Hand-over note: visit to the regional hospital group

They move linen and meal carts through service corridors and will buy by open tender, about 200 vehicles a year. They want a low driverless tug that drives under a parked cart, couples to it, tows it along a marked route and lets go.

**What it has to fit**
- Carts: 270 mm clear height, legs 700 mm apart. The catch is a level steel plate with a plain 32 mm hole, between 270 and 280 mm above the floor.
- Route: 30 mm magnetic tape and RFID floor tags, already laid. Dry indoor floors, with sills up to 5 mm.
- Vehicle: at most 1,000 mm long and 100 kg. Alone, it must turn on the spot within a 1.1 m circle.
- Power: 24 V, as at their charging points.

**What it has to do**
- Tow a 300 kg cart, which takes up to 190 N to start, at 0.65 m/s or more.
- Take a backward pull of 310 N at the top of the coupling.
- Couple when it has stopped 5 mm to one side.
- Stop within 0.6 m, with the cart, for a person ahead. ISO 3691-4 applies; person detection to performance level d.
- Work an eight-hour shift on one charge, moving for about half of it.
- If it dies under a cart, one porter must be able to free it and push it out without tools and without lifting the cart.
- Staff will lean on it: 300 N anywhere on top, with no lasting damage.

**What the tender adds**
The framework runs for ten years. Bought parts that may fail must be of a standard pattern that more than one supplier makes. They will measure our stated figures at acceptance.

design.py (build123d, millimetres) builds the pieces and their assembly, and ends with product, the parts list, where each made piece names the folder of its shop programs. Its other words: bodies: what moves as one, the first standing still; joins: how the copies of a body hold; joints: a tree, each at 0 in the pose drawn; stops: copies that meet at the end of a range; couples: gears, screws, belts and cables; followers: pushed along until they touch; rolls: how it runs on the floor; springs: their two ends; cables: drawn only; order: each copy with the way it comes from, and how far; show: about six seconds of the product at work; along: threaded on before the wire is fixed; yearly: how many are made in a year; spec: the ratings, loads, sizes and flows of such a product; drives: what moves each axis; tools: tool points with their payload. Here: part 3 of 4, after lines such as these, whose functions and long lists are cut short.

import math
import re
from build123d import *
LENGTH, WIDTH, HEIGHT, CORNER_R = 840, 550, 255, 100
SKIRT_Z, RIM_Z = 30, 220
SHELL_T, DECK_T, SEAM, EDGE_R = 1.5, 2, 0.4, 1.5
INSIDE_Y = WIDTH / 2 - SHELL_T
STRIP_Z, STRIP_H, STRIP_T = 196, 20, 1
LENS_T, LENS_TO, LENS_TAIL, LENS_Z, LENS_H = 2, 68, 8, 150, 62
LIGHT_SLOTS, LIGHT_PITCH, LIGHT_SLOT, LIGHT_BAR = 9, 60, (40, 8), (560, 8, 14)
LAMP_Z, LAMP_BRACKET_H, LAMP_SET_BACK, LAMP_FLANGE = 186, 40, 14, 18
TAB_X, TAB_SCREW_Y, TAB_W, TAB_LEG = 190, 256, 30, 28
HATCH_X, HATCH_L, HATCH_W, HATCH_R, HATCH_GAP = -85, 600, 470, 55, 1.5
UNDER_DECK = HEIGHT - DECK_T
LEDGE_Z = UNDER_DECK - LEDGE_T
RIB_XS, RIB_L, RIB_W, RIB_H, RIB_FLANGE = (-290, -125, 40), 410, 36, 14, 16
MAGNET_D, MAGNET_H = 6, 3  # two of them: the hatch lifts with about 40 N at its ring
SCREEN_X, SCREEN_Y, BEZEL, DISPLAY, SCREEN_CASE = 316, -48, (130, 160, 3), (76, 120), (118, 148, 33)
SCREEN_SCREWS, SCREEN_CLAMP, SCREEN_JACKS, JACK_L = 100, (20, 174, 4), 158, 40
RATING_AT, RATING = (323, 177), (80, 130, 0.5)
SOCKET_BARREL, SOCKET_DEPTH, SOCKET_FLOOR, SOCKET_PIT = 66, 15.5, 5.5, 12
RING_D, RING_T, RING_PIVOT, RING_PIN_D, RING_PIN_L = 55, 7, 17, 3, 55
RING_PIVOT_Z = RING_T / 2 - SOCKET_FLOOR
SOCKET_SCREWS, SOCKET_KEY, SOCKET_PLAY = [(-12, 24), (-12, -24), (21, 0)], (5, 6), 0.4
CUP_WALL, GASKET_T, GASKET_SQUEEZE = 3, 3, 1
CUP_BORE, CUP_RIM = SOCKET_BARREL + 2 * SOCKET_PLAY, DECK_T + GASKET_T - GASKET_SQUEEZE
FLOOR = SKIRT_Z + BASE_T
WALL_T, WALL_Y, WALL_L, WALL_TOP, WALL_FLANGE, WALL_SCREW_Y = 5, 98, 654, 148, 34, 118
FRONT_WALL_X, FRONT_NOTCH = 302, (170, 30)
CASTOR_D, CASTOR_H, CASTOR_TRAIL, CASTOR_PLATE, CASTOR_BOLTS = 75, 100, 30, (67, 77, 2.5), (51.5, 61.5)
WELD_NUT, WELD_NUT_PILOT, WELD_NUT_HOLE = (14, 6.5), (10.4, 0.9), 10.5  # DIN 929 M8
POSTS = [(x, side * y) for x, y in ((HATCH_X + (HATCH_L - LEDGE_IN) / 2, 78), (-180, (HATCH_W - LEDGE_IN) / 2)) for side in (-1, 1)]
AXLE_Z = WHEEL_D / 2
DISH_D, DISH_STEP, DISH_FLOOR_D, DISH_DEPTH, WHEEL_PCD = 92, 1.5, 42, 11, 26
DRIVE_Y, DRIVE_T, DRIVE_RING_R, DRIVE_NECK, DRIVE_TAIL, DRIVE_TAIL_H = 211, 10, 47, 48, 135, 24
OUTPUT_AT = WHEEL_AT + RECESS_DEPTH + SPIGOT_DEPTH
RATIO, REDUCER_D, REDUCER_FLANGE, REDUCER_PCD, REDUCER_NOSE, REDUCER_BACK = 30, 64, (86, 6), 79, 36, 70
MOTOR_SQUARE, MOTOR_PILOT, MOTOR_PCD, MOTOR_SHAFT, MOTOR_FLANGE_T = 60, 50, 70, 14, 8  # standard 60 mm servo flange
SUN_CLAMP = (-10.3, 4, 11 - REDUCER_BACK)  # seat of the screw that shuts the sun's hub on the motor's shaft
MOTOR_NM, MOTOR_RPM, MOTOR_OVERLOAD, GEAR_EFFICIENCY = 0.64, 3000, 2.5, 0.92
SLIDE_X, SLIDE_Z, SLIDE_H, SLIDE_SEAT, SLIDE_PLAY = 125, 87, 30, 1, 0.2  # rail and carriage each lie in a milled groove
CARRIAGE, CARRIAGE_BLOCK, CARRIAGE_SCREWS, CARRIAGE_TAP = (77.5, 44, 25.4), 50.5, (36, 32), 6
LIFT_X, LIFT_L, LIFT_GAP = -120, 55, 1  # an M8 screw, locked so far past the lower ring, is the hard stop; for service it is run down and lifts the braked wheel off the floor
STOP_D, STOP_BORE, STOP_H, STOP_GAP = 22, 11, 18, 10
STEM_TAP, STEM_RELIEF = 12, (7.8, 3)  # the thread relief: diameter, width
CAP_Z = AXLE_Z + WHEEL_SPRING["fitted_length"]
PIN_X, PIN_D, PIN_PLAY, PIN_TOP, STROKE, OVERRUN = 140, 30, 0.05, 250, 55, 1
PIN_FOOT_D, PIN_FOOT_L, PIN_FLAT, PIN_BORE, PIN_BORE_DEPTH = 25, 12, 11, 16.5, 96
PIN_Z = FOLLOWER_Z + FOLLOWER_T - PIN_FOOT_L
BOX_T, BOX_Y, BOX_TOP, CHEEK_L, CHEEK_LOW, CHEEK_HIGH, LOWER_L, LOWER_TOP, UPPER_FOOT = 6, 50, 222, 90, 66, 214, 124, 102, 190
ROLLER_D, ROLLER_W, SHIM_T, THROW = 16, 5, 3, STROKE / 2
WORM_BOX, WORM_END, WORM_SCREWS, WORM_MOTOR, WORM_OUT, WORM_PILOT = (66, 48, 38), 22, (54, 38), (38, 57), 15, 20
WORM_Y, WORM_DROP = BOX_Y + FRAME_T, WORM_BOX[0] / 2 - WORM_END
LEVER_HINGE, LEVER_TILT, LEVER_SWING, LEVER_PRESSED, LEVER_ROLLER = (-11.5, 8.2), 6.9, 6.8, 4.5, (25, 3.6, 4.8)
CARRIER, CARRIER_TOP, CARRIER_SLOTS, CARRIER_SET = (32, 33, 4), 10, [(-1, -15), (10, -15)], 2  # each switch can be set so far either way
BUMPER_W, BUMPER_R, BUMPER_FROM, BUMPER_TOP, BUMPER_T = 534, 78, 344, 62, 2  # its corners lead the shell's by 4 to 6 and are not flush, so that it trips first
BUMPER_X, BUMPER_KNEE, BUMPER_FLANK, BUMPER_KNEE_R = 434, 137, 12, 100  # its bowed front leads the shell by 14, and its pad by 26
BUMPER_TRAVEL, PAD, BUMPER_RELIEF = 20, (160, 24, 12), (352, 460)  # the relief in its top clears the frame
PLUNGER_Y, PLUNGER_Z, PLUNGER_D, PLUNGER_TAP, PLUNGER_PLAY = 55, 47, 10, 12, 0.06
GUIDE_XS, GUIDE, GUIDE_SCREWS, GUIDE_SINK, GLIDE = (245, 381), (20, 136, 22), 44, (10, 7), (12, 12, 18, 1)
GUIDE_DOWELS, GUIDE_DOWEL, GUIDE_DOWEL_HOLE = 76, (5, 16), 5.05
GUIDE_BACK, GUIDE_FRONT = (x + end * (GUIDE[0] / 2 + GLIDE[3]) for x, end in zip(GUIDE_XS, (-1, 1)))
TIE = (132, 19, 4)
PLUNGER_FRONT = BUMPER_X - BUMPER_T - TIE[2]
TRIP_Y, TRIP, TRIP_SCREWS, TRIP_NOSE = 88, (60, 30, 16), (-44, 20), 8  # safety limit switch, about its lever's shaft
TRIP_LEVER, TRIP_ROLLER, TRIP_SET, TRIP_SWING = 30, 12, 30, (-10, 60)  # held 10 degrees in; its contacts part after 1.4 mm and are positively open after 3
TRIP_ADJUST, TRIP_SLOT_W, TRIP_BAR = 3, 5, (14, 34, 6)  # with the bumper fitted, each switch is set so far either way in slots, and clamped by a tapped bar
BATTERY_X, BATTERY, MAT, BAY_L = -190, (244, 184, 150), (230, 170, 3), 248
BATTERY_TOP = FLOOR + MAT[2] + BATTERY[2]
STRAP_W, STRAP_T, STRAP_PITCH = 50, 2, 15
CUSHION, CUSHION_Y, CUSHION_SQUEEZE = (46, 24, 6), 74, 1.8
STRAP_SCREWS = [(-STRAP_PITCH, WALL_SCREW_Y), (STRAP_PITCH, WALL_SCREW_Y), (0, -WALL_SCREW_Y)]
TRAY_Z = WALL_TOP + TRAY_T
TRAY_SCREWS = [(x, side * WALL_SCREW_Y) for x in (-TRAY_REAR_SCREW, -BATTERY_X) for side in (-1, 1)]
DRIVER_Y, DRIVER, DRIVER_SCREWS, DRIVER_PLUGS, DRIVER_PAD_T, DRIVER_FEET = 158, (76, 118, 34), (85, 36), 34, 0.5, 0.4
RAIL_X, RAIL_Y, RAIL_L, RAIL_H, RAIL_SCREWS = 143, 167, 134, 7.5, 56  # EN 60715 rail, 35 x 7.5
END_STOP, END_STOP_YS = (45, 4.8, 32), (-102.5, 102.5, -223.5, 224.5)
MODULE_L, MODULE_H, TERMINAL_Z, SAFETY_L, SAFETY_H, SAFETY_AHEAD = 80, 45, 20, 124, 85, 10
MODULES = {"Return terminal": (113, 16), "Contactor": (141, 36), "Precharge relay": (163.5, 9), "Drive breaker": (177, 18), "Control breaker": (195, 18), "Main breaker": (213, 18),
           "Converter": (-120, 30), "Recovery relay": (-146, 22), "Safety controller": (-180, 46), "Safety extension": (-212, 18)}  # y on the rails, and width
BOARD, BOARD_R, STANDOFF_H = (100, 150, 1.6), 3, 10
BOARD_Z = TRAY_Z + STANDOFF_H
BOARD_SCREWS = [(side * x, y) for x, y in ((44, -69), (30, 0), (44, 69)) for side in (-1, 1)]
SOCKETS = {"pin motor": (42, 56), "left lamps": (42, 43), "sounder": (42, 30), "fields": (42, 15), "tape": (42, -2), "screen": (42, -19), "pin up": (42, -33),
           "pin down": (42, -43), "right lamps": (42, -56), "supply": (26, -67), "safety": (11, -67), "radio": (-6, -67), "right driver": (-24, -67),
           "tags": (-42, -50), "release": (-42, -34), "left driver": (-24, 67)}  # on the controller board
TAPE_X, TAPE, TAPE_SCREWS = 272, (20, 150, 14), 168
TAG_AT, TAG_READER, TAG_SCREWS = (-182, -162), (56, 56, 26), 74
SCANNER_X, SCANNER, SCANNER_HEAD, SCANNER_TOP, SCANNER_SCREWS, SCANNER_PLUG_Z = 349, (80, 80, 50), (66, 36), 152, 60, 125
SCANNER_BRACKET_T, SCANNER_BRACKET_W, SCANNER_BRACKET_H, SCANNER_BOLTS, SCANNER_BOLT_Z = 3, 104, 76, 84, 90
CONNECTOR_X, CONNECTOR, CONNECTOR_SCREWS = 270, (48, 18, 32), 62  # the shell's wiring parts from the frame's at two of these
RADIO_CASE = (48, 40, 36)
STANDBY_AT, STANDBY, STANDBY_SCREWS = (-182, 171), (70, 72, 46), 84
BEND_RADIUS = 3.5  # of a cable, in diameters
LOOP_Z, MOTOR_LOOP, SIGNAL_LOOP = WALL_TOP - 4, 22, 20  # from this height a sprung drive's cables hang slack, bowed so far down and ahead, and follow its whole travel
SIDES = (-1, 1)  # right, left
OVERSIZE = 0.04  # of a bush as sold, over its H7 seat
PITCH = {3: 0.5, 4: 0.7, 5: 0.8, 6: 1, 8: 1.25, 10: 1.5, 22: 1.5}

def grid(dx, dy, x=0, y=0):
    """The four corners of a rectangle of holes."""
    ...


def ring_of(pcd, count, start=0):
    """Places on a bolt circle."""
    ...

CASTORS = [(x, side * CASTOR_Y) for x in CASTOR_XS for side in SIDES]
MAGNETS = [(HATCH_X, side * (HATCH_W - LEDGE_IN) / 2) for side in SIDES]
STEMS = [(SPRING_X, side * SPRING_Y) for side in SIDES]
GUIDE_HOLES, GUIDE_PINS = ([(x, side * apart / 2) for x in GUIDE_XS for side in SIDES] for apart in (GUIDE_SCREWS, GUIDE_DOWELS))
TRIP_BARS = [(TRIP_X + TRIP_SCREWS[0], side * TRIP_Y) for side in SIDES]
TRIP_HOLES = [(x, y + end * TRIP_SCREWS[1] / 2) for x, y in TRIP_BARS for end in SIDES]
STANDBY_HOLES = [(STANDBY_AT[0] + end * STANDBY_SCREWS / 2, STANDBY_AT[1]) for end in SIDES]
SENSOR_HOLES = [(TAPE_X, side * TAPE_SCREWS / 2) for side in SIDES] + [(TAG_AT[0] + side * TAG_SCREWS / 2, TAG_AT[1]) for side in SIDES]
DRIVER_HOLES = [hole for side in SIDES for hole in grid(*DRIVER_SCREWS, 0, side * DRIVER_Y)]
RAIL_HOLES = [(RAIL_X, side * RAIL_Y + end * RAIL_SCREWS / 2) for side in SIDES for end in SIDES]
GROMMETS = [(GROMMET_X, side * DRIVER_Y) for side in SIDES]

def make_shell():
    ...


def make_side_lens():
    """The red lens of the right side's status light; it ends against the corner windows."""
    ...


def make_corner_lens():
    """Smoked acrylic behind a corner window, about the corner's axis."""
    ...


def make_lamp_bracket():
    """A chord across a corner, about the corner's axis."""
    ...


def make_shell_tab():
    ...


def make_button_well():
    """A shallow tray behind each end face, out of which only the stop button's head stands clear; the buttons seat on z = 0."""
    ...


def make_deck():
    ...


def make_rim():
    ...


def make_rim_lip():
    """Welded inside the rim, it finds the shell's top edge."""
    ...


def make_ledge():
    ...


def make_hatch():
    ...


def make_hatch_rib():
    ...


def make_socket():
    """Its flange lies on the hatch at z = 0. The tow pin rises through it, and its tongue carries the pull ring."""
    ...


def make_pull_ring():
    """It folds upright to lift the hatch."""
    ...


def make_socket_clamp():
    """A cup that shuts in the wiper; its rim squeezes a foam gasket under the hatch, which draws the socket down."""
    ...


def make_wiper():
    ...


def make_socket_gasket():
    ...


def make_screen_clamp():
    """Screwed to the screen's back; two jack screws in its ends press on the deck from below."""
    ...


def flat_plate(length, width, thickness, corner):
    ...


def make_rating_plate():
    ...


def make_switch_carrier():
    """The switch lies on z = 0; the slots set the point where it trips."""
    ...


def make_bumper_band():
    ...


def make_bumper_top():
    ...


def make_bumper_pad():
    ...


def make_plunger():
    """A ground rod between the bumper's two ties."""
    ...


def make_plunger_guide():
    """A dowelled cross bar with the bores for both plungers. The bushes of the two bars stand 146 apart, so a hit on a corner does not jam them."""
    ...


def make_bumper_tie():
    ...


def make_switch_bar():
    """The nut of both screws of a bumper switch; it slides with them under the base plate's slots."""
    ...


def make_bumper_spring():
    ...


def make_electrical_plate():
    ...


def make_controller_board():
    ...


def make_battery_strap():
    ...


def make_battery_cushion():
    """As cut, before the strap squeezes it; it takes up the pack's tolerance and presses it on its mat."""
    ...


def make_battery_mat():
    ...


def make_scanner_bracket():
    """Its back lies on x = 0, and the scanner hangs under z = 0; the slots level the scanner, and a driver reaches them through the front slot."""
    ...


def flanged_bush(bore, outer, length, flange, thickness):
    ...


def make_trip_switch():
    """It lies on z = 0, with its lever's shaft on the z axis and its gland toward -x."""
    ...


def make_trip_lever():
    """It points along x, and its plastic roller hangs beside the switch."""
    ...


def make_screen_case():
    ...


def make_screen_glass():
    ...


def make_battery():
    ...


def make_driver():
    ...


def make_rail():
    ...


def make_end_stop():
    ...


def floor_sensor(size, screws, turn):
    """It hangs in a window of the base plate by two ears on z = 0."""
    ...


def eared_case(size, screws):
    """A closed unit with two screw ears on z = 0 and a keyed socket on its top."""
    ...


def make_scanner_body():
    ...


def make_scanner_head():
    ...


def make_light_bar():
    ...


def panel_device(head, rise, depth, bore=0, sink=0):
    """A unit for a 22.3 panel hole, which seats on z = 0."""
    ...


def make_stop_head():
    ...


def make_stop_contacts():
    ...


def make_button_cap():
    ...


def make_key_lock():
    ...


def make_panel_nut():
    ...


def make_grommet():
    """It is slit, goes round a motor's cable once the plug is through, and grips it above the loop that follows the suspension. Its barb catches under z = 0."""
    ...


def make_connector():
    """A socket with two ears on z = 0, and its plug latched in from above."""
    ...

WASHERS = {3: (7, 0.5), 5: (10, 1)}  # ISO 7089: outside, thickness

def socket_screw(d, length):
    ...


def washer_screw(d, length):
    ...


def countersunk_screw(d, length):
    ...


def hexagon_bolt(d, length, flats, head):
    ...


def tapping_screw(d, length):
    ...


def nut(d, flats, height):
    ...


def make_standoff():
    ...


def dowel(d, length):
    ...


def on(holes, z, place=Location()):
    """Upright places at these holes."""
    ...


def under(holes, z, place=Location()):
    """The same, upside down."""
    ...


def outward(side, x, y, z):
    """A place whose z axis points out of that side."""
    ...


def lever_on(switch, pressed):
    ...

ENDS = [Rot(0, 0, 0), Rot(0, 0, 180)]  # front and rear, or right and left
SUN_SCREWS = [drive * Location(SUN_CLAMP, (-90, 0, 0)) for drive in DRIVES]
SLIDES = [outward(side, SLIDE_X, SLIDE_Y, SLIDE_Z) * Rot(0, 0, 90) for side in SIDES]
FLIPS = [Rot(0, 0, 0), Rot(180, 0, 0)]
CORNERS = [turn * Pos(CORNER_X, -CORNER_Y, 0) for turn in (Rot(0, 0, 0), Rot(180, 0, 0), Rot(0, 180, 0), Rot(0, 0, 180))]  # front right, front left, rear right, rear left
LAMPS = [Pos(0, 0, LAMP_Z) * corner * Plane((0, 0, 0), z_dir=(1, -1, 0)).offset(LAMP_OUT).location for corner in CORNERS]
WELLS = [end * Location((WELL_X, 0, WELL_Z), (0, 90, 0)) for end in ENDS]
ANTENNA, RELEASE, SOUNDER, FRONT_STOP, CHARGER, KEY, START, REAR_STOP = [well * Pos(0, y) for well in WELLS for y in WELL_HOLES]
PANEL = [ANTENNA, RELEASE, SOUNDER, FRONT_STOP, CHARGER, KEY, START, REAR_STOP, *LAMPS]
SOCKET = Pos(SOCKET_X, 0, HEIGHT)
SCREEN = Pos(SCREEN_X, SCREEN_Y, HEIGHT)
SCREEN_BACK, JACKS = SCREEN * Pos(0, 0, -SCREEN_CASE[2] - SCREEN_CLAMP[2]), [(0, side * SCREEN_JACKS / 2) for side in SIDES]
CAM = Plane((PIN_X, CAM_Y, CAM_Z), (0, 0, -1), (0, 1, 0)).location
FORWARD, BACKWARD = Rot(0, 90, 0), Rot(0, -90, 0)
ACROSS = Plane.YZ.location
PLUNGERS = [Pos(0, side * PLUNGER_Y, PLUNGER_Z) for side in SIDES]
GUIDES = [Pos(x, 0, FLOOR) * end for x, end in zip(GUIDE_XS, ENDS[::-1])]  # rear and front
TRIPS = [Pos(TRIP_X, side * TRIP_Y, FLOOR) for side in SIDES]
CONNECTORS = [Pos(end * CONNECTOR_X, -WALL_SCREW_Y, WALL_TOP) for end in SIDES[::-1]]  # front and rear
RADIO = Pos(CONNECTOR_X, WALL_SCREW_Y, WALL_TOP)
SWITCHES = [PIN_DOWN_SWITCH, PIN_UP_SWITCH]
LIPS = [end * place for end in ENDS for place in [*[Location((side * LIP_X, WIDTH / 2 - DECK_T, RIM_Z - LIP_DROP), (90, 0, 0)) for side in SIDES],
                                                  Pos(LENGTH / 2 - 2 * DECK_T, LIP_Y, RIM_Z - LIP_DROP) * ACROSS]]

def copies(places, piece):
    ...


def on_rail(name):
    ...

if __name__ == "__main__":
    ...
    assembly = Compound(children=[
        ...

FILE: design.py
        *copies(SWITCHES, make_switch_carrier()),  # Switch carrier
        *copies([spot for switch in SWITCHES for spot in on(CARRIER_SLOTS, 0, switch)], washer_screw(3, 8)),  # Carrier screw
        make_bumper_band(),  # Bumper band-1
        Pos(0, 0, BUMPER_TOP - BUMPER_T) * make_bumper_top(),  # Bumper top-1
        Pos(BUMPER_X, 0, PLUNGER_Z) * ACROSS * make_bumper_pad(),  # Bumper pad-1
        *copies([plunger * Pos(PLUNGER_FRONT, 0) * BACKWARD for plunger in PLUNGERS], make_plunger()),  # Plunger
        *copies([plunger * Pos(BUMPER_X, 0) * FORWARD for plunger in PLUNGERS], socket_screw(5, 16)),  # Bumper screw
        *copies([plunger * Pos(GUIDE_FRONT, 0) * FORWARD for plunger in PLUNGERS], make_bumper_spring()),  # Bumper spring
        *copies(GUIDES, make_plunger_guide()),  # Plunger guide
        *copies([guide * plunger * Pos(GUIDE[0] / 2, 0, -FLOOR) * FORWARD for guide in GUIDES for plunger in PLUNGERS], flanged_bush(PLUNGER_D, GLIDE[0] + OVERSIZE, *GLIDE[1:])),  # Plunger bush
        *copies(on(GUIDE_PINS, SKIRT_Z), dowel(*GUIDE_DOWEL)),  # Guide dowel
        *copies(on(GUIDE_HOLES, FLOOR + GUIDE[2] - GUIDE_SINK[1]), socket_screw(5, 20)),  # Guide screw
        *copies([Pos(x, 0, PLUNGER_Z) * ACROSS for x in (GUIDE_BACK - TIE[2], PLUNGER_FRONT)], make_bumper_tie()),  # Bumper tie
        *copies([plunger * Pos(GUIDE_BACK - TIE[2], 0) * BACKWARD for plunger in PLUNGERS], socket_screw(5, 12)),  # Tie screw
        *copies(TRIPS, make_trip_switch()),  # Bumper switch
        *copies([trip * Rot(0, 0, side * TRIP_SET) for trip, side in zip(TRIPS, SIDES)], make_trip_lever()),  # Bumper switch lever
        *copies(on(TRIP_HOLES, FLOOR + TRIP[2]), socket_screw(4, 30)),  # Bumper switch screw
        *copies(on(TRIP_BARS, SKIRT_Z - TRIP_BAR[2]), make_switch_bar()),  # Switch bar
        Pos(TAPE_X, 0, FLOOR) * floor_sensor(TAPE, TAPE_SCREWS, 90),  # Tape sensor-1
        Pos(*TAG_AT, FLOOR) * floor_sensor(TAG_READER, TAG_SCREWS, 0),  # Tag reader-1
        *copies(on(SENSOR_HOLES, FLOOR + 4), socket_screw(4, 10)),  # Sensor screw
        Pos(FRONT_WALL_X, 0, SCANNER_TOP) * make_scanner_bracket(),  # Scanner bracket-1
        *copies([Pos(FRONT_WALL_X + SCANNER_BRACKET_T, side * SCANNER_BOLTS / 2, SCANNER_BOLT_Z) * FORWARD for side in SIDES], washer_screw(5, 10)),  # Bracket screw
        Pos(SCANNER_X, 0, SCANNER_TOP) * make_scanner_body(),  # Scanner-1
        Pos(SCANNER_X, 0, SCANNER_TOP - SCANNER[2]) * make_scanner_head(),  # Scanner window-1
        *copies(on(grid(SCANNER_SCREWS, SCANNER_SCREWS, SCANNER_X), SCANNER_TOP + SCANNER_BRACKET_T), socket_screw(4, 10)),  # Scanner screw
        Pos(0, 0, WALL_TOP) * make_electrical_plate(),  # Electrical plate-1
        *copies(on(TRAY_SCREWS, TRAY_Z), socket_screw(5, 10)),  # Plate screw
        *copies(on(GROMMETS, WALL_TOP), make_grommet()),  # Grommet
        *copies(on([(0, side * DRIVER_Y) for side in SIDES], TRAY_Z), flat_plate(*DRIVER[:2], DRIVER_PAD_T, 2)),  # Thermal pad
        *copies(on([(0, side * DRIVER_Y) for side in SIDES], TRAY_Z + DRIVER_FEET), make_driver()),  # Servo driver
        *copies(on(DRIVER_HOLES, TRAY_Z + DRIVER_FEET + 3), socket_screw(4, 8)),  # Driver screw
        *copies(on([(RAIL_X, side * RAIL_Y) for side in SIDES], TRAY_Z), make_rail()),  # DIN rail
        *copies(on(RAIL_HOLES, TRAY_Z + 1), socket_screw(4, 6)),  # Rail screw
        on_rail("Return terminal"),  # Return terminal-1
        on_rail("Contactor"),  # Contactor-1
        on_rail("Precharge relay"),  # Precharge relay-1
        on_rail("Drive breaker"),  # Drive breaker-1
        on_rail("Control breaker"),  # Control breaker-1
        on_rail("Main breaker"),  # Main breaker-1
        on_rail("Converter"),  # Converter-1
        on_rail("Recovery relay"),  # Recovery relay-1
        on_rail("Safety controller"),  # Safety controller-1
        on_rail("Safety extension"),  # Safety extension-1
        *copies(on([(RAIL_X, y) for y in END_STOP_YS], TRAY_Z + RAIL_H), make_end_stop()),  # End stop
        *copies(on(BOARD_SCREWS, TRAY_Z), make_standoff()),  # Standoff
        Pos(0, 0, BOARD_Z) * make_controller_board(),  # Controller board-1
        *copies(on(BOARD_SCREWS, BOARD_Z + BOARD[2]), socket_screw(3, 6)),  # Board screw
        *copies(CONNECTORS, make_connector()),  # Shell connector
        *copies([spot for place in CONNECTORS for spot in on(ring_of(CONNECTOR_SCREWS, 2), 4, place)], socket_screw(4, 10)),  # Connector screw
        RADIO * eared_case(RADIO_CASE, CONNECTOR_SCREWS),  # Radio-1
        *copies(on(ring_of(CONNECTOR_SCREWS, 2), 4, RADIO), socket_screw(4, 10)),  # Radio screw
        Pos(*STANDBY_AT, FLOOR) * eared_case(STANDBY, STANDBY_SCREWS),  # Standby pack-1

        *copies(on(STANDBY_HOLES, FLOOR + 4), socket_screw(4, 10)),  # Standby screw
        Pos(BATTERY_X, 0, FLOOR) * make_battery_mat(),  # Battery mat-1
        Pos(BATTERY_X, 0, FLOOR + MAT[2]) * make_battery(),  # Battery-1
        Pos(BATTERY_X, 0, WALL_TOP) * make_battery_strap(),  # Battery strap-1
        *copies(on([(BATTERY_X, side * CUSHION_Y) for side in SIDES], BATTERY_TOP - CUSHION_SQUEEZE / 2), make_battery_cushion()),  # Battery cushion
        *copies(on(STRAP_SCREWS, WALL_TOP + STRAP_T, Pos(BATTERY_X, 0)), socket_screw(5, 8)),  # Strap screw
        make_shell(),  # Shell-1
        *copies([end * Pos(side * TAB_X, INSIDE_Y, FLOOR) for end in ENDS for side in SIDES], make_shell_tab()),  # Shell tab
        *copies(on(grid(2 * TAB_X, 2 * TAB_SCREW_Y), FLOOR + DECK_T), socket_screw(6, 8)),  # Shell screw
        *copies(ENDS, make_side_lens()),  # Side lens
        *copies([end * Pos(0, LIGHT_BAR[1] / 2 - INSIDE_Y, STRIP_Z) for end in ENDS], make_light_bar()),  # Light bar
        *copies([Pos(0, 0, LENS_Z + LENS_H / 2) * corner for corner in CORNERS], make_corner_lens()),  # Corner lens
        *copies([Pos(0, 0, LAMP_Z) * corner for corner in CORNERS], make_lamp_bracket()),  # Lamp bracket
        *copies(LAMPS, panel_device(29, 12, 42)),  # Corner lamp
        *copies(WELLS, make_button_well()),  # Button well
        *copies([FRONT_STOP, REAR_STOP], panel_device(29.5, 11, 13, 18.2, 8.2)),  # Stop button
        *copies([FRONT_STOP, REAR_STOP], make_stop_head()),  # Stop head
        *copies([FRONT_STOP, REAR_STOP], make_stop_contacts()),  # Stop contacts
        *copies([START, RELEASE], panel_device(29.5, 11, 36, 18.2, 10)),  # Push button
        *copies([START, RELEASE], make_button_cap()),  # Button cap
        KEY * panel_device(30, 9, 36, 18.2, 8),  # Key switch-1
        KEY * make_key_lock(),  # Key lock-1
        CHARGER * panel_device(30, 12, 25, 17, 10),  # Charging socket-1
        SOUNDER * panel_device(29, 12, 36, 8, 3),  # Sounder-1
        ANTENNA * panel_device(44, 36, 14),  # Antenna-1
        *copies([place * Pos(0, 0, -SHELL_T) for place in PANEL], make_panel_nut()),  # Panel nut
        Pos(0, 0, UNDER_DECK) * make_deck(),  # Deck-1
        Pos(0, 0, RIM_Z) * make_rim(),  # Rim-1
        *copies(LIPS, make_rim_lip()),  # Rim lip
        Pos(0, 0, LEDGE_Z) * make_ledge(),  # Ledge-1
        *copies(on(MAGNETS, UNDER_DECK - MAGNET_H), dowel(MAGNET_D, MAGNET_H)),  # Magnet
        *copies(on(POSTS, UNDER_DECK), countersunk_screw(5, 12)),  # Deck screw
        SCREEN * make_screen_case(),  # Touchscreen-1
        SCREEN * Pos(0, 0, BEZEL[2] - 1.2) * make_screen_glass(),  # Screen glass-1
        SCREEN_BACK * make_screen_clamp(),  # Screen clamp-1
        *copies(under([(0, side * SCREEN_SCREWS / 2) for side in SIDES], 0, SCREEN_BACK), socket_screw(4, 10)),  # Screen screw
        *copies(under(JACKS, -DECK_T - JACK_L, SCREEN), hexagon_bolt(4, JACK_L, 7, 2.8)),  # Jack screw
        *copies(under(JACKS, 0, SCREEN_BACK), nut(4, 7, 3.2)),  # Jack nut
        Pos(*RATING_AT, HEIGHT) * make_rating_plate(),  # Rating plate-1
        Pos(HATCH_X, 0, UNDER_DECK) * make_hatch(),  # Hatch-1
        *copies(under([(x, 0) for x in RIB_XS], UNDER_DECK), make_hatch_rib()),  # Hatch rib
        SOCKET * make_socket(),  # Socket-1
        SOCKET * make_pull_ring(),  # Pull ring-1
        SOCKET * Location((RING_PIVOT, RING_PIN_L / 2, RING_PIVOT_Z), (90, 0, 0)) * dowel(RING_PIN_D, RING_PIN_L),  # Ring pin-1
        Pos(PIN_X, 0, HEIGHT - SOCKET_DEPTH) * make_wiper(),  # Wiper-1
        SOCKET * make_socket_clamp(),  # Socket clamp-1
        SOCKET * Pos(0, 0, -CUP_RIM) * make_socket_gasket(),  # Socket gasket-1
        *copies(under(SOCKET_SCREWS, -SOCKET_DEPTH - CUP_WALL, SOCKET), tapping_screw(2.9, 9.5)),  # Socket screw
    ])


# ================================================================ the product
def made(material, finish, folder, **more):
    return {"folder": folder, "material": material, "finish": finish, **more}


def bought(name, material, finish, grams, *threads, **more):
    return {"bought": name, "material": material, "finish": finish, "grams": grams, **({"threads": list(threads)} if threads else {}), **more}


def threads(d, holes, start, end, male=False):
    return [{"male": male, "d": d, "pitch": PITCH[d], "from": [x, y, start], "to": [x, y, end]} for x, y in holes]


def panel_unit(name, finish, grams, depth):
    return bought(name, "PA6", finish, grams, *threads(22, [(0, 0)], -0.5, -min(depth, 20), male=True))


def some(name, first, last=None):
    """The copies of a piece from first to last."""
    return [f"{name}-{k}" for k in range(first, (last or first) + 1)]


def lot(name, k, count):
    """The k-th lot of so many copies of a piece, from 0."""
    return some(name, k * count + 1, (k + 1) * count)


def put(names, way=None, travel=40):
    return {"put": [names] if isinstance(names, str) else names, **({"from": list(way), "travel": travel} if way else {})}


def group(name, *steps):
    return {"group": name, "steps": list(steps)}


def at(place, *point):
    return list((place * Pos(*point)).position if point else place.position)


def way(place, sign=1):
    """The direction of a place's z axis."""
    return list(place.z_axis.direction * sign)


def fit_switch(n):
    return [put(names, way(SWITCHES[n - 1]), 20) for names in (f"Switch carrier-{n}", lot("Carrier screw", n - 1, 2), [f"Switch-{n}", f"Switch lever-{n}"], lot("Switch screw", n - 1, 2))]


def hinge(name, on_body, place, **more):
    return {"name": name, "type": "hinge", "on": on_body, "moves": name, "at": at(place), "axis": way(place), **more}


def slide(name, on_body, place, axis, travel, **more):
    return {"name": name, "type": "slide", "on": on_body, "moves": name, "at": at(place), "axis": list(axis), "range": travel, **more}


ABOVE, BELOW, AHEAD, BEHIND, LEFT, RIGHT = (0, 0, 1), (0, 0, -1), (1, 0, 0), (-1, 0, 0), (0, 1, 0), (0, -1, 0)
HANDS = ("right", "left")
S235, DC01, AL6061, FREE_CUTTING, NBR = "mild steel S235", "steel DC01", "aluminium 6061-T6", "free-cutting steel 11SMnPb30", "rubber NBR"
FRAME_PAINT, WHITE, GREY, ZINC, BLACK = "#303338 paint", "#f0f0f2 paint", "#8b929e paint", "zinc steel", "black plastic"
REDUCER = "planetary wheel reducer 30:1, size 64, flange output on two 6006 bearings, 40 N m, 64 N m peak"
MOTOR = "brushless servo motor 60 mm, 24 V 200 W, 3000 rpm, 0.64 N m, with 0.27 N m spring brake and 2500-line encoder"
CASTOR = "swivel plate castor, 100 high, polyurethane wheel 75 x 25, 75 kg"
SLIDE = "profile rail and carriage 20, standard, 100 long, 17.8 kN"
PIN_MOTOR = "self-locking worm gear motor, 24 V 1.5 A, 10 rpm, 10 N m, 12 mm shaft with a 4 mm key"
LIMIT_SWITCH = "safety limit switch with a 30 mm lever and plastic roller, 2 NC, slow action, parting at 15 and positive opening at 20 degrees, IP67, 24 V 3 A"
MICROSWITCH = "V3 microswitch with a 25 mm roller lever, changeover, 5 A"
STOP_BUTTON = "mushroom emergency stop button for a 22 mm hole, latching, 2 NC, 24 V 3 A"
PUSH_BUTTON = "panel push button 22 mm, momentary, flush, 2 NO, 24 V 2 A"
KEY_SWITCH = "key switch for a 22 mm hole, three positions (on, off, recover), 2 NO, 24 V 3 A"
TOUCHSCREEN = "touchscreen panel 24 V 4 W, RS-485"
LASER_SCANNER = "safety laser scanner, IEC 61496 type 3, PL d, 24 V 4 W, two OSSDs, two signal outputs (warning field, stop), 4 field sets on two input pairs, field to 3 m, 70 ms"
SCREWS = {"Castor bolt": "M8x16", "Slide screw": "M5x20", "Carriage screw": "M5x14", "Guard screw": "M5x8", "Reducer screw": "M4x16", "Motor screw": "M5x16",
          "Wheel screw": "M6x16", "Foot screw": "M6x12", "Housing screw": "M6x10", "Bush screw": "M6x10", "Rod screw": "M6x12", "Roller screw": "M5x16",
          "Bumper screw": "M5x16", "Guide screw": "M5x20", "Tie screw": "M5x12", "Bumper switch screw": "M4x30", "Sensor screw": "M4x10",
          "Scanner screw": "M4x10", "Plate screw": "M5x10", "Driver screw": "M4x8", "Rail screw": "M4x6", "Board screw": "M3x6", "Connector screw": "M4x10",
          "Strap screw": "M5x8", "Shell screw": "M6x8", "Screen screw": "M4x10", "Sun screw": "M4x12", "Column screw": "M6x20", "Radio screw": "M4x10", "Standby screw": "M4x10"}
WASHER_SCREWS = {"Switch screw": (3, 14, 1.1), "Carrier screw": (3, 8, 0.8), "Bracket screw": (5, 10, 3.2)}  # thread, length, grams

PIECES = {
    "Base plate": made(S235, FRAME_PAINT, "base_plate"),
    "Side wall": made(S235, FRAME_PAINT, "side_wall"),
    "Cross wall": made(S235, FRAME_PAINT, "cross_wall"),
    "Front wall": made(S235, FRAME_PAINT, "front_wall"),
    "Castor seat": made(S235, FRAME_PAINT, "castor_seat"),
    "Deck post": made(S235, FRAME_PAINT, "deck_post"),
    "Guide column": made(AL6061, "aluminium", "guide_column"),
    "Wheel guard": made(DC01, FRAME_PAINT, "wheel_guard"),
    "Shell": made(DC01, WHITE, "shell"),
    "Shell tab": made(DC01, WHITE, "shell_tab"),
    "Lamp bracket": made(DC01, WHITE, "lamp_bracket"),
    "Button well": made(DC01, WHITE, "button_well"),
    "Side lens": made("acrylic", "#8e1622 plastic", "side_lens"),
    "Corner lens": made("acrylic", "#141418 plastic", "corner_lens"),
    "Deck": made(DC01, GREY, "deck"),
    "Rim": made(DC01, GREY, "rim"),
    "Rim lip": made(DC01, GREY, "rim_lip"),
    "Ledge": made(S235, GREY, "ledge"),
    "Hatch": made(DC01, GREY, "hatch"),
    "Hatch rib": made(DC01, GREY, "hatch_rib"),
    "Socket": made("PA12", BLACK, "socket"),
    "Pull ring": made("PA12", BLACK, "pull_ring"),
    "Socket clamp": made("PA12", BLACK, "socket_clamp"),
    "Wiper": made(NBR, "black rubber", "wiper"),
    "Screen clamp": made(S235, ZINC, "screen_clamp"),
    "Rating plate": made("aluminium 5052-H32", "aluminium", "rating_plate"),
    "Wheel centre": made(AL6061, "aluminium", "wheel_centre"),
    "Tyre": made(NBR, "#3b3d2c rubber", "tyre"),
    "Right carrier": made(S235, FRAME_PAINT, "right_carrier"),
    "Left carrier": made(S235, FRAME_PAINT, "left_carrier"),
    "Spring shelf": made(S235, FRAME_PAINT, "spring_shelf"),
    "Spring post": made(FREE_CUTTING, ZINC, "spring_post", threads=threads(6, [(0, 0)], 0, STEM_TAP)),
    "Spring cap": made(FREE_CUTTING, ZINC, "spring_cap"),
    "Stop ring": made(NBR, "black rubber", "stop_ring"),
    "Wheel spring": made("spring steel", "blackened steel", "wheel_spring"),
    "Lower plate": made(S235, ZINC, "lower_plate"),
    "Upper plate": made(S235, ZINC, "upper_plate"),
    "Switch cheek": made(S235, ZINC, "switch_cheek"),
    "Motor cheek": made(S235, ZINC, "motor_cheek"),
    "Pin sleeve": made(AL6061, "aluminium", "pin_sleeve"),
    "Tow pin": made("steel C45", "blackened steel", "tow_pin"),
    "Follower": made("wear steel 450 HB", "blackened steel", "follower"),
    "Cam": made("steel C45", "blackened steel", "cam"),
    "Spring rod": made(FREE_CUTTING, ZINC, "spring_rod"),
    "Pin spring": made("spring steel", "blackened steel", "pin_spring"),
    "Bumper band": made(DC01, GREY, "bumper_band"),
    "Bumper top": made(DC01, GREY, "bumper_top"),
    "Bumper pad": made(NBR, "black rubber", "bumper_pad"),
    "Plunger": made("stainless steel 303", "stainless steel", "plunger"),
    "Plunger guide": made(AL6061, "aluminium", "plunger_guide"),
    "Bumper tie": made(S235, ZINC, "bumper_tie"),
    "Bumper spring": made("spring steel", "blackened steel", "bumper_spring"),
    "Electrical plate": made("aluminium 5052-H32", "aluminium", "electrical_plate"),
    "Controller board": made("FR4", "green plastic", "controller_board"),
    "Battery strap": made(DC01, ZINC, "battery_strap"),
    "Battery mat": made(NBR, "black rubber", "battery_mat"),
    "Scanner bracket": made(S235, ZINC, "scanner_bracket"),
    "Switch carrier": made(S235, ZINC, "switch_carrier"),
    "Socket gasket": made("foam", "black rubber", "socket_gasket"),
    "Battery cushion": made("foam", "black rubber", "battery_cushion"),
    "Front seat": made(S235, FRAME_PAINT, "front_seat"),
    "Switch bar": made(S235, ZINC, "switch_bar", threads=threads(4, ring_of(TRIP_SCREWS[1], 2, 90), 0, TRIP_BAR[2])),
    "Reducer housing": bought(REDUCER, "steel", "steel", 850, *threads(5, ring_of(MOTOR_PCD, 4, 45), -REDUCER_BACK, 12 - REDUCER_BACK)),
    "Reducer output": bought(REDUCER, "steel", "steel", 520, *threads(6, ring_of(WHEEL_PCD, 4), OUTPUT_AT, OUTPUT_AT - 11)),
    "Reducer sun": bought(REDUCER, "steel", "steel", 110, {"male": False, "d": 4, "pitch": PITCH[4], "from": [SUN_CLAMP[0], -0.5, SUN_CLAMP[2]], "to": [SUN_CLAMP[0], -12, SUN_CLAMP[2]]}),
    "Reducer bearing": bought(REDUCER, "bearing steel", "steel", 115),
    "Reducer seal": bought(REDUCER, NBR, "black rubber", 10),
    "Motor stator": bought(MOTOR, "aluminium", "black paint", 620),
    "Motor rotor": bought(MOTOR, "steel", "steel", 300),
    "Motor brake": bought(MOTOR, "steel", "#55585e paint", 380),
    "Motor encoder": bought(MOTOR, "PA6", "#b02020 plastic", 70),
    "Castor plate": bought(CASTOR, ZINC, ZINC, 153),
    "Castor fork": bought(CASTOR, ZINC, ZINC, 194),
    "Castor wheel": bought(CASTOR, "rubber", "dark grey rubber", 87),
    "Slide rail": bought(SLIDE, "bearing steel", "ground steel", 221),
    "Slide carriage": bought(SLIDE, "bearing steel", "ground steel", 300, *threads(5, grid(*CARRIAGE_SCREWS), SLIDE_H, SLIDE_H - CARRIAGE_TAP)),
    "Plunger bush": bought("flanged composite bush 10 x 12 x 12, flange 18", "mild steel strip with sintered bronze and PTFE lining", "tin-plated steel", 4.2),
    "Pin bush": bought("flanged composite bush 30 x 34 x 16, flange 42", "mild steel strip with sintered bronze and PTFE lining", "tin-plated steel", 31.3),
    "Pin circlip": bought("shaft circlip DIN 471 25 x 1.2, groove 23.9 x 1.3", "spring steel", "blackened steel", 2, flexible=True),
    "Pin motor": bought(PIN_MOTOR, "zinc alloy", "zinc alloy", 640, *threads(4, grid(*WORM_SCREWS, -WORM_DROP), 0, -6)),
    "Pin motor shaft": bought(PIN_MOTOR, "steel", "steel", 47),
    "Roller": {"bought": "BEARING 625"},
    "Roller inner ring": {"bought": "BEARING 625"},
    "Roller shim": bought("spacer ring 5 x 8 x 3", "steel", "steel", 0.7),
    "Switch": bought(MICROSWITCH, "PBT", BLACK, 6),
    "Switch lever": bought(MICROSWITCH, "stainless steel 304", "stainless steel", 0.8),
    "Bumper switch": bought(LIMIT_SWITCH, "zinc alloy", "red paint", 110),
    "Bumper switch lever": bought(LIMIT_SWITCH, "acetal (POM)", BLACK, 4),
    "Battery": bought("LiFePO4 battery pack 25.6 V 40 Ah, with protection board (BMS), thermistor and fuse, 60 A, 120 A peak, and a fused charge port", "ABS", "#20509a plastic", 10000),
    "Standby pack": bought("LiFePO4 standby battery pack 25.6 V 1.5 Ah, 3 A, with 24 V 0.2 A charger, protection board (BMS), thermistor, fuse and screw ears", "ABS", "#20509a plastic", 420),
    "Servo driver": bought("servo driver 24 V, 15 A, 30 A peak, with isolated CAN, two-channel safe torque off (STO), logic supply and encoder output", "aluminium", "black paint", 350),
    "Thermal pad": bought("thermal pad 76 x 118 x 0.5, self-adhesive", "silicone", "grey rubber", 10),
    "DIN rail": bought("top-hat rail EN 60715 35 x 7.5 x 134", ZINC, ZINC, 45),
    "End stop": bought("rail end stop with spring clip, 5 wide", "PA6", "grey plastic", 5),
    "Return terminal": bought("rail distribution terminal with spring clip, 16 mm2 in, 4 ways out, 76 A", "PA6", "blue plastic", 70),
    "Contactor": bought("rail contactor with spring clip, 2 NO with bridges, 63 A DC, with NC mirror contact, coil 24 V 3 W", "PA6", "light grey plastic", 240),
    "Precharge relay": bought("rail precharge relay with spring clip, 1 NO 6 A with a 10 ohm PTC resistor, coil 24 V 0.3 W", "PA6", "light grey plastic", 45),
    "Recovery relay": bought("rail relay with spring clip, 4 changeover contacts, 24 V 5 A, coil 24 V 1 W", "PA6", "orange plastic", 90),
    "Drive breaker": bought("rail circuit breaker with spring clip, C40, 60 V DC", "PA6", "white plastic", 115),
    "Control breaker": bought("rail circuit breaker with spring clip, C6, 60 V DC", "PA6", "white plastic", 115),
    "Main breaker": bought("rail circuit breaker with spring clip, C63, 60 V DC", "PA6", "white plastic", 125),
    "Safety controller": bought("rail safety controller with spring clip, PL e, 124 x 46 x 85, 18-30 V 4 W, 20 safe inputs, 2 encoder inputs, 6 safe outputs of 2 A, safety relay output, CAN",
                                "PA6", "yellow plastic", 350),
    "Safety extension": bought("rail extension of the safety controller with spring clip and bus plug, PL e, 124 x 18 x 85, 24 V 1.5 W, 8 safe inputs, 8 safe outputs", "PA6", "yellow plastic", 140),
    "Converter": bought("rail DC-DC converter with spring clip, common minus, 18-36 V to 24 V 2.5 A", "PA6", "dark grey plastic", 220),
    "Radio": bought("Wi-Fi serial radio module with screw ears, 24 V 2 W", "PA6", "#2c6e49 plastic", 130),
    "Tape sensor": bought("magnetic tape sensor 150 mm, 24 V 1 W, CAN", "aluminium", "black paint", 110),
    "Tag reader": bought("RFID floor tag reader 24 V 1.5 W, RS-485", "PBT", "yellow plastic", 140),
    "Scanner": bought(LASER_SCANNER, "aluminium", "yellow paint", 540, *threads(4, grid(SCANNER_SCREWS, SCANNER_SCREWS), 0, -8)),
    "Scanner window": bought(LASER_SCANNER, "PC", BLACK, 90),
    "Touchscreen": bought(TOUCHSCREEN, "ABS", "#48494d plastic", 400, *threads(4, [(0, side * SCREEN_SCREWS / 2) for side in SIDES], -SCREEN_CASE[2], 8 - SCREEN_CASE[2])),
    "Screen glass": bought(TOUCHSCREEN, "glass", "#74767a plastic", 25),
    "Light bar": bought("LED light bar 560 x 14 x 8, 24 V 3 W, self-adhesive", "PC", "white plastic", 70),
    "Corner lamp": panel_unit("signal lamp 22 mm, LED, 24 V 0.5 W, amber", "orange plastic", 17, 42),
    "Stop button": panel_unit(STOP_BUTTON, "yellow plastic", 14, 13),
    "Stop head": bought(STOP_BUTTON, "PA6", "red plastic", 14),
    "Stop contacts": bought(STOP_BUTTON, "PA6", "grey plastic", 28),
    "Push button": panel_unit(PUSH_BUTTON, BLACK, 30, 36),
    "Button cap": bought(PUSH_BUTTON, "PC", "green plastic", 2.5),
    "Key switch": panel_unit(KEY_SWITCH, BLACK, 32, 36),
    "Key lock": bought(KEY_SWITCH, "zinc alloy", "chrome", 24),
    "Charging socket": panel_unit("panel charging socket 22 mm, 2 poles, keyed, 30 V 20 A, with an NC pilot contact that the plug opens", BLACK, 30, 25),
    "Sounder": panel_unit("panel buzzer 22 mm, 24 V 0.5 W, 85 dB", BLACK, 20, 36),
    "Antenna": panel_unit("panel Wi-Fi antenna, 22 mm hole", BLACK, 45, 14),
    "Panel nut": bought("panel nut M22 x 1.5", "PA6", "grey plastic", 2, *threads(22, [(0, 0)], 0, -5)),
    "Grommet": bought("split rubber grommet for a 28 mm hole in a 5 mm panel, with cord grip for a 7 mm cable", "rubber EPDM", "black rubber", 7),
    "Shell connector": bought("harness connector, 16 poles, keyed and latching, plug in a socket with screw ears, 24 V 5 A", "PA6", BLACK, 32),
    "Standoff": bought("brass board standoff M3, 10 high, with a 6 mm stud", "brass", "brass", 2.2,
                       *threads(3, [(0, 0)], 0, -6, male=True), *threads(3, [(0, 0)], STANDOFF_H, 4)),
    "Magnet": {"bought": "MAGNET 6x3"},
    "Wheel dowel": {"bought": "ISO2338 4x10"},
    "Ring pin": {"bought": "ISO2338 3x55"},
    "Guide dowel": {"bought": "ISO2338 5x16"},
    "Column dowel": {"bought": "ISO2338 5x16"},
    "Weld nut": bought("hexagon weld nut DIN 929 M8", "mild steel", FRAME_PAINT, 6, *threads(8, [(0, 0)], -WELD_NUT_PILOT[1], WELD_NUT[1])),
    "Lifting screw": {"bought": f"ISO4017 M8x{LIFT_L}"},
    "Lifting nut": {"bought": "ISO4035 M8"},
    "Preload nut": {"bought": "ISO4035 M10"},
    "Deck screw": {"bought": "ISO10642 M5x12"},
    "Pin motor screw": {"bought": "ISO10642 M4x8"},
    "Cam set screw": {"bought": "ISO4026 M4x6"},
    "Socket screw": {"bought": "TAPPING 2.9x9.5"},
    "Post stud": {"bought": "ISO4026 M6x16"},
    "Jack screw": {"bought": f"ISO4017 M4x{JACK_L}"},
    "Jack nut": {"bought": "ISO4032 M4"},
    **{name: bought(f"socket screw M{d}x{length} with a captive washer", "steel", "blackened steel", grams, *threads(d, [(0, 0)], 0, WASHERS[d][1] - length, male=True))
       for name, (d, length, grams) in WASHER_SCREWS.items()},
    **{name: {"bought": f"ISO4762 {size}", "finish": "blackened steel"} for name, size in SCREWS.items()},
}

BODIES = {
    "chassis": ["Base plate-1"],
    "cam": ["Cam-1", "Pin motor shaft-1", "Cam set screw-1", "Roller shim-1", "Roller inner ring-1", "Roller screw-1"],
    "cam roller": ["Roller-1"],
    "tow pin": ["Tow pin-1", "Follower-1", "Pin circlip-1"],
    "bumper": ["Bumper band-1", "Bumper top-1", "Bumper pad-1", *some("Bumper tie", 1, 2), *some("Plunger", 1, 2), *some("Bumper screw", 1, 2), *some("Tie screw", 1, 2)],
    "hatch": ["Hatch-1", *some("Hatch rib", 1, 3), "Socket-1", "Ring pin-1", "Wiper-1", "Socket clamp-1", "Socket gasket-1", *some("Socket screw", 1, 3)],
    "pull ring": ["Pull ring-1"],
    "pin down switch": ["Switch lever-1"], "pin up switch": ["Switch lever-2"],
    "front stop": ["Stop head-1"], "rear stop": ["Stop head-2"], "start": ["Button cap-1"], "brake release": ["Button cap-2"], "key": ["Key lock-1"],
}
JOINTS = [
    hinge("cam", "chassis", CAM),
    hinge("cam roller", "cam", CAM * Pos(THROW, 0, -SHIM_T - ROLLER_W / 2)),
    slide("tow pin", "chassis", Pos(PIN_X, 0, BOX_TOP), ABOVE, [-OVERRUN, STROKE + OVERRUN]),
    slide("bumper", "chassis", Pos(GUIDE_XS[1], 0, PLUNGER_Z), BEHIND, [0, BUMPER_TRAVEL]),
    slide("hatch", "chassis", Pos(HATCH_X, 0, HEIGHT), ABOVE, [0, 80], loose=True),  # its weight and two magnets hold it on the ledge
    hinge("pull ring", "hatch", SOCKET * Location((RING_PIVOT, 0, RING_PIVOT_Z), (-90, 0, 0)), slack=True),
    *[hinge(name, "chassis", lever_on(switch, 0) * Rot(180, 0, 0), range=[-pressed, LEVER_SWING - pressed])
      for name, switch, pressed in zip(("pin down switch", "pin up switch"), SWITCHES, (LEVER_PRESSED, 0))],
    *[slide(name, "chassis", place, way(place, -1), [0, travel]) for name, place, travel in
      (("front stop", FRONT_STOP, 5), ("rear stop", REAR_STOP, 5), ("start", START, 4), ("brake release", RELEASE, 4))],
    hinge("key", "chassis", KEY, range=[-90, 0]),
]
STOPS = [{"joint": "tow pin", "at": end, "between": ["Follower-1", "Switch cheek-1"]} for end in (-OVERRUN, STROKE + OVERRUN)]
STOPS += [{"joint": "bumper", "at": 0, "between": ["Bumper tie-1", "Plunger bush-1"]}, {"joint": "bumper", "at": BUMPER_TRAVEL, "between": ["Bumper band-1", "Base plate-1"]}]
SPRINGS = [{"copy": "Pin spring-1", "from": ["chassis", [PIN_X, 0, FLOOR + BOX_T]], "to": ["tow pin", [PIN_X, 0, PIN_Z + PIN_BORE_DEPTH]]}]
SEATS = [*some("Front seat", 1, 2), *some("Castor seat", 1, 2)]
# MIG on the frame and carriers, TIG on the skin, spot welds where sheets lap, projection welds under the nuts. The lenses lie on foam tape, which lets them grow with heat.
# Every screw, stud and nut in metal goes in with medium thread locker, which is not listed as a join
JOINS = [
    *[[name, "Base plate-1", "weld"] for name in (*some("Side wall", 1, 2), *some("Cross wall", 1, 2), *SEATS, *some("Deck post", 1, 4))],
    *[[name, seat, "weld"] for k, seat in enumerate(SEATS) for name in lot("Weld nut", k, 4)],
    *[[name, "Base plate-1", "press"] for name in (*some("Guide dowel", 1, 4), *some("Column dowel", 1, 4))], *[[name, "Pin sleeve-1", "press"] for name in some("Pin bush", 1, 2)],
    *[[name, wall, "weld"] for name in (*some("Cross wall", 1, 2), "Front wall-1") for wall in some("Side wall", 1, 2)],
    *[[name, "Shell-1", "weld"] for name in (*some("Shell tab", 1, 4), *some("Lamp bracket", 1, 4), *some("Button well", 1, 2))],
    *[[name, "Shell-1", "glue"] for name in (*some("Side lens", 1, 2), *some("Corner lens", 1, 4), *some("Light bar", 1, 2))],
    ["Rim-1", "Deck-1", "weld"], ["Ledge-1", "Deck-1", "weld"], ["Rating plate-1", "Deck-1", "glue"],
    *[[name, "Rim-1", "weld"] for name in some("Rim lip", 1, 6)],
    *[[name, "Ledge-1", "glue"] for name in some("Magnet", 1, 2)],
    *[[name, "Hatch-1", "weld"] for name in some("Hatch rib", 1, 3)],
    ["Bumper top-1", "Bumper band-1", "weld"], ["Bumper pad-1", "Bumper band-1", "glue"],
    ["Battery mat-1", "Base plate-1", "glue"], ["Screen glass-1", "Touchscreen-1", "glue"], *[[pad, "Electrical plate-1", "glue"] for pad in some("Thermal pad", 1, 2)],
    *[[name, "Electrical plate-1", "snap"] for name in some("Grommet", 1, 2)], ["Socket gasket-1", "Socket clamp-1", "glue"],
    *[[f"{name}-1", f"DIN rail-{1 + (y > 0)}", "clamp"] for name, (y, _) in MODULES.items()],
    *[[f"End stop-{n}", f"DIN rail-{2 - n % 2}", "clamp"] for n in range(1, 5)], *[[name, "Battery strap-1", "glue"] for name in some("Battery cushion", 1, 2)],
]
FOLLOWERS = [{"joint": "tow pin", "between": ["Follower-1", "Roller-1"], "toward": 1},
             {"joint": "pin down switch", "between": ["Switch lever-1", "Follower-1"], "toward": -1},
             {"joint": "pin up switch", "between": ["Switch lever-2", "Follower-1"], "toward": -1}]
COUPLES, DRIVEN, ROLLING, FITTED_DRIVES = [], [], [], []
WHEEL_NM = MOTOR_NM * RATIO * GEAR_EFFICIENCY
for k, (hand, side) in enumerate(zip(HANDS, SIDES)):
    sprung, wheel, rotor, trip, n = f"{hand} suspension", f"{hand} wheel", f"{hand} rotor", f"{hand} bumper switch", k + 1
    out, inward, axle, carrier = (0, side, 0), (0, -side, 0), outward(1, 0, side * DRIVE_Y, AXLE_Z), f"{hand.title()} carrier-1"
    reducer = [f"Reducer {part}-{n}" for part in ("housing", "output", "sun", "seal")] + lot("Reducer bearing", k, 2)
    motor = [f"Motor {part}-{n}" for part in ("stator", "rotor", "brake", "encoder")]
    BODIES[wheel] = [f"Wheel centre-{n}", f"Tyre-{n}", f"Reducer output-{n}", f"Wheel dowel-{n}", *lot("Wheel screw", k, 4)]
    BODIES[rotor] = [f"Motor rotor-{n}", f"Reducer sun-{n}", f"Sun screw-{n}"]
    BODIES[sprung] = [carrier, f"Slide carriage-{n}", f"Spring shelf-{n}", f"Lifting screw-{n}", f"Lifting nut-{n}", *lot("Carriage screw", k, 4), *lot("Reducer screw", k, 8),
                      *lot("Motor screw", k, 4), *[name for name in reducer + motor if name not in BODIES[wheel] + BODIES[rotor]]]
    BODIES[trip] = [f"Bumper switch lever-{n}"]
    JOINTS += [slide(sprung, "chassis", SLIDES[k] * Pos(0, 0, SLIDE_H), ABOVE, [-STOP_GAP, STOP_GAP]), hinge(wheel, sprung, axle), hinge(rotor, sprung, axle),
               hinge(trip, "chassis", TRIPS[k] * Pos(0, 0, TRIP[2]) * FLIPS[side < 0], range=list(TRIP_SWING))]
    STOPS += [{"joint": sprung, "at": end * STOP_GAP, "between": [f"Spring shelf-{n}", f"Stop ring-{n + 1 + end}"]} for end in SIDES]
    FOLLOWERS += [{"joint": trip, "between": [f"Bumper switch lever-{n}", "Bumper band-1"], "toward": -1}]
    SPRINGS += [{"copy": f"Wheel spring-{n}", "from": [sprung, [*STEMS[k], AXLE_Z]], "to": ["chassis", [*STEMS[k], CAP_Z]]},
                {"copy": f"Bumper spring-{n}", "from": ["chassis", at(PLUNGERS[k], GUIDE_FRONT, 0)], "to": ["bumper", at(PLUNGERS[k], PLUNGER_FRONT, 0)]}]
    JOINS += [[f"Front seat-{n}", f"Side wall-{n}", "weld"], [f"Spring shelf-{n}", carrier, "weld"],
              [f"Tyre-{n}", f"Wheel centre-{n}", "overmould"], [f"Wheel dowel-{n}", f"Reducer output-{n}", "press"], [f"Motor rotor-{n}", f"Reducer sun-{n}", "clamp"],
              *[[bush, f"Plunger guide-{n}", "press"] for bush in lot("Plunger bush", k, 2)], *[[f"Stop ring-{ring}", f"Spring post-{n}", "press"] for ring in (n, n + 2)]]
    COUPLES += [{"follows": rotor, "drive": wheel, "ratio": RATIO, "between": [f"Reducer sun-{n}", f"Reducer output-{n}"], "unit": True}]
    DRIVEN += [{"joint": wheel, "by": motor[:2], "rated": int(WHEEL_NM), "peak": int(WHEEL_NM * MOTOR_OVERLOAD), "speed": 6 * MOTOR_RPM / RATIO, "brake": True}]
    ROLLING += [[wheel, f"Tyre-{n}"]]
    FITTED_DRIVES += [
        put(f"Guide column-{n}", out, 160), put(lot("Column dowel", k, 2), BELOW), put(lot("Column screw", k, 4), BELOW),
        put(f"Slide rail-{n}", out), put(lot("Slide screw", k, 2), out), put(f"Slide carriage-{n}", ABOVE, 100),
        group(f"{hand} tyred wheel", put(f"Wheel centre-{n}"), {**put(f"Tyre-{n}"), "in_place": "poured"}),
        group(f"{hand} lifter", put(f"Lifting screw-{n}"), put(f"Lifting nut-{n}", BELOW)),
        group(f"{hand} drive", put(carrier), put(f"Spring shelf-{n}", inward), put(f"@{hand} lifter", ABOVE), put(reducer, inward, 60), put(lot("Reducer screw", k, 8), inward, 80),
              put(motor, inward), put(lot("Motor screw", k, 4), inward, 120), put(f"Sun screw-{n}", way(SUN_SCREWS[k]), 60),
              put(f"Wheel dowel-{n}", out), put(f"@{hand} tyred wheel", out), put(lot("Wheel screw", k, 4), out)),
        put(f"@{hand} drive", out, 260), put(lot("Carriage screw", k, 4), out), put(f"Stop ring-{n}", inward),
        group(f"{hand} post", put(f"Spring post-{n}"), put(f"Post stud-{n}", BELOW), put(f"Stop ring-{n + 2}", BELOW, 80)), put(f"@{hand} post", ABOVE, 80),
        put(f"Wheel spring-{n}", ABOVE, 160), put(f"Spring cap-{n}", ABOVE, 80), put(f"Preload nut-{n}", ABOVE, 70), put(f"Preload nut-{n + 2}", ABOVE, 70),
        put(f"Wheel guard-{n}", out, 60)]
for n, (x, y) in enumerate(CASTORS, 1):
    BODIES[f"castor {n} swivel"], BODIES[f"castor {n} wheel"] = [f"Castor fork-{n}"], [f"Castor wheel-{n}"]
    JOINTS += [hinge(f"castor {n} swivel", "chassis", Pos(x, y, CASTOR_H)), hinge(f"castor {n} wheel", f"castor {n} swivel", outward(1, x - CASTOR_TRAIL, y, CASTOR_D / 2))]
    ROLLING += [[f"castor {n} wheel", f"Castor wheel-{n}"]]
DRIVEN += [{"joint": "cam", "by": ["Pin motor-1", "Pin motor shaft-1"], "rated": 10, "peak": 10, "speed": 60, "brake": True}]

PANEL_PARTS = [["Antenna-1"], ["Push button-2", "Button cap-2"], ["Sounder-1"], ["Stop button-1", "Stop head-1"], ["Charging socket-1"], ["Key switch-1", "Key lock-1"],
               ["Push button-1", "Button cap-1"], ["Stop button-2", "Stop head-2"], *[[lamp] for lamp in some("Corner lamp", 1, 4)]]
ORDER = [
    put("Base plate-1"), put(some("Side wall", 1, 2), ABOVE), put([*some("Cross wall", 1, 2), "Front wall-1"], ABOVE, 130), put(some("Castor seat", 1, 2), ABOVE),
    put("Front seat-1", RIGHT), put("Front seat-2", LEFT), put(some("Weld nut", 1, 16), ABOVE), put(some("Deck post", 1, 4), ABOVE),
    *[put([f"Castor {part}-{n}" for part in ("plate", "fork", "wheel")], BELOW, 90) for n in range(1, 5)], put(some("Castor bolt", 1, 16), BELOW, 90),
    *FITTED_DRIVES, put(some("Guard screw", 1, 4), ABOVE),
    put(["Tape sensor-1", "Tag reader-1"], ABOVE, 130), put(some("Sensor screw", 1, 4), ABOVE), put(some("Guide dowel", 1, 4), ABOVE),
    *[step for k, place in enumerate(GUIDES) for step in (group(f"guide {k + 1}", put(f"Plunger guide-{k + 1}"), put(lot("Plunger bush", k, 2), way(place * FORWARD))),
                                                          put(f"@guide {k + 1}", ABOVE, 130))],
    put(some("Guide screw", 1, 4), ABOVE, 130), *[put([f"Bumper switch-{n}", f"Bumper switch lever-{n}"], ABOVE) for n in (1, 2)],
    put(some("Switch bar", 1, 2), BELOW), put(some("Bumper switch screw", 1, 4), ABOVE),
    # The plungers' screws are tightened from outside once the plungers stand in their bushes. Each switch is then slid forward until its contacts part, drawn back 1.4 and clamped.
    group("bumper", put("Bumper band-1"), put("Bumper top-1", ABOVE), put("Bumper tie-2", BEHIND), put(some("Plunger", 1, 2), BEHIND), put(some("Bumper screw", 1, 2), AHEAD),
          put("Bumper pad-1", AHEAD), put(some("Bumper spring", 1, 2), BEHIND, 210)),
    put("@bumper", AHEAD, 210), put("Bumper tie-1", BEHIND), put(some("Tie screw", 1, 2), BEHIND),
    put("Scanner bracket-1", AHEAD), put(some("Bracket screw", 1, 2), AHEAD), put(["Scanner-1", "Scanner window-1"], AHEAD, 100), put(some("Scanner screw", 1, 4), ABOVE),

    group("pin drive", put("Motor cheek-1"), put(["Pin motor-1", "Pin motor shaft-1"], LEFT), put(some("Pin motor screw", 1, 4), RIGHT), put("Cam-1", RIGHT),
          put("Cam set screw-1", ABOVE), put("Roller shim-1", RIGHT), put(["Roller-1", "Roller inner ring-1"], RIGHT), put("Roller screw-1", RIGHT)),
    group("pin foot", put("Lower plate-1"), put("Spring rod-1", ABOVE), put("Rod screw-1", BELOW), put("Pin spring-1", ABOVE, 160)),
    group("sleeve", put("Pin sleeve-1"), put("Pin bush-1", ABOVE), put("Pin bush-2", BELOW)),
    group("pin head", put("Upper plate-1"), put("@sleeve", ABOVE, 70), put(some("Bush screw", 1, 4), ABOVE), put("Tow pin-1", ABOVE, 150), put("Follower-1", BELOW),
          put("Pin circlip-1", BELOW)),
    group("pin module", put("@pin foot"), put("@pin head", ABOVE, 130), put("Switch cheek-1", RIGHT), put(some("Housing screw", 1, 4), RIGHT), put("@pin drive", LEFT),
          put(some("Housing screw", 5, 8), LEFT), *fit_switch(1), *fit_switch(2)),
    put("@pin module", ABOVE, 230), put(some("Foot screw", 1, 4), ABOVE, 200),
    group("electrics", put("Electrical plate-1"), put(some("Thermal pad", 1, 2), ABOVE), put(some("Servo driver", 1, 2), ABOVE),
          put(some("Driver screw", 1, 8), ABOVE), put(some("DIN rail", 1, 2), ABOVE), put(some("Rail screw", 1, 4), ABOVE),
          put("End stop-1", RIGHT, 140), put("End stop-2", LEFT, 140), *[put(f"{name}-1", LEFT if y > 0 else RIGHT, 140) for name, (y, _) in MODULES.items()],
          put("End stop-3", RIGHT), put("End stop-4", LEFT),
          put(some("Standoff", 1, 6), ABOVE), put("Controller board-1", ABOVE), put(some("Board screw", 1, 6), ABOVE)),
    put("@electrics", ABOVE, 110), put(some("Plate screw", 1, 4), ABOVE, 90), put(some("Grommet", 1, 2), ABOVE, 15),
    put(some("Shell connector", 1, 2), ABOVE), put(some("Connector screw", 1, 4), ABOVE), put("Radio-1", ABOVE), put(some("Radio screw", 1, 2), ABOVE),
    put("Standby pack-1", ABOVE, 130), put(some("Standby screw", 1, 2), ABOVE),
    put("Battery mat-1", ABOVE, 130), put("Battery-1", ABOVE, 170),
    group("strap", put("Battery strap-1"), put(some("Battery cushion", 1, 2), BELOW, 60)), put("@strap", ABOVE, 70), put(some("Strap screw", 1, 3), ABOVE),
    group("shell", put("Shell-1"), put(some("Shell tab", 1, 4), BELOW), put(some("Lamp bracket", 1, 4), ABOVE, 60), put("Button well-1", BEHIND), put("Button well-2", AHEAD),
          *[step for n, (parts, place) in enumerate(zip(PANEL_PARTS, PANEL), 1) for step in (put(parts, way(place), 90), put(f"Panel nut-{n}", way(place, -1), 50))],
          put("Stop contacts-1", BEHIND), put("Stop contacts-2", AHEAD), put(some("Corner lens", 1, 4), ABOVE, 80),
          put("Side lens-1", RIGHT), put("Side lens-2", LEFT), put("Light bar-1", LEFT), put("Light bar-2", RIGHT)),
    put("@shell", ABOVE, 240), put(some("Shell screw", 1, 4), ABOVE, 200),
    *[group(f"jack {n}", put(f"Jack screw-{n}"), put(f"Jack nut-{n}", ABOVE, 50)) for n in (1, 2)],
    group("deck", put("Deck-1"), put("Ledge-1", BELOW), put("Rim-1", BELOW), put(some("Rim lip", 1, 6), BELOW), put(some("Magnet", 1, 2), ABOVE), put("Rating plate-1", ABOVE),
          put(["Touchscreen-1", "Screen glass-1"], ABOVE, 50), put("Screen clamp-1", BELOW), put(some("Screen screw", 1, 2), BELOW),
          *[put(f"@jack {n}", BELOW, 50) for n in (1, 2)]),
    put("@deck", ABOVE, 60), put(some("Deck screw", 1, 4), ABOVE),
    group("socket", put("Socket-1"), put("Pull ring-1", ABOVE), put("Ring pin-1", LEFT, 70)),
    group("cup", put("Socket clamp-1"), put("Socket gasket-1", ABOVE)),
    group("hatch", put("Hatch-1"), put(some("Hatch rib", 1, 3), BELOW), put("@socket", ABOVE), put("Wiper-1", BELOW), put("@cup", BELOW),
          put(some("Socket screw", 1, 3), BELOW)),
    put("@hatch", ABOVE),
]


def cable(d, colour, start, legs, end, hangs_to=None, loop=SIGNAL_LOOP):
    """A cable between two terminals, with round corners. Each leg runs to the coordinates that it names, and an axis without a figure
    takes that of the far end. Toward a sprung drive the last stretch hangs free, in a slack loop."""
    corners = [start.position]
    for leg in legs.split():
        named = {axis: float(figure) if figure else getattr(end.position, axis.upper()) for axis, figure in re.findall(r"([xyz])([-\d.]*)", leg)}
        corners.append(Vector(*[named.get(axis, now) for axis, now in zip("xyz", corners[-1])]))
    corners += [] if hangs_to else [end.position]
    ways = [(b - a).normalized() for a, b in zip(corners, corners[1:])]
    through = [(corners[0], ways[0])]
    for corner, before, after in zip(corners[1:], ways, ways[1:]):
        reach = BEND_RADIUS * d * math.tan(math.radians(before.get_angle(after)) / 2)
        through += [(corner - before * reach, before), (corner + after * reach, after)]
    through += [(corners[-1], ways[-1])]
    points = [["chassis", list(point), list(heading)] for k, (point, heading) in enumerate(through) if not k or (point - through[k - 1][0]).length > 0.05]
    if hangs_to:
        span = end.position - corners[-1]
        bight = corners[-1] + span / 2 + (ways[-1] + end.direction) * loop
        points += [[hangs_to, list(bight), list(span.normalized())], [hangs_to, list(end.position), list(-end.direction)]]
    return {"d": d, "finish": f"{colour} rubber", "through": points}


def on_board(name):
    return Axis((*SOCKETS[name], BOARD_Z + BOARD[2]), ABOVE)


def on_module(name, face, dy=0, dz=0):
    return Axis((RAIL_X + face * MODULE_L / 2, MODULES[name][0] + dy, TRAY_Z + RAIL_H + TERMINAL_Z + dz), (face, 0, 0))
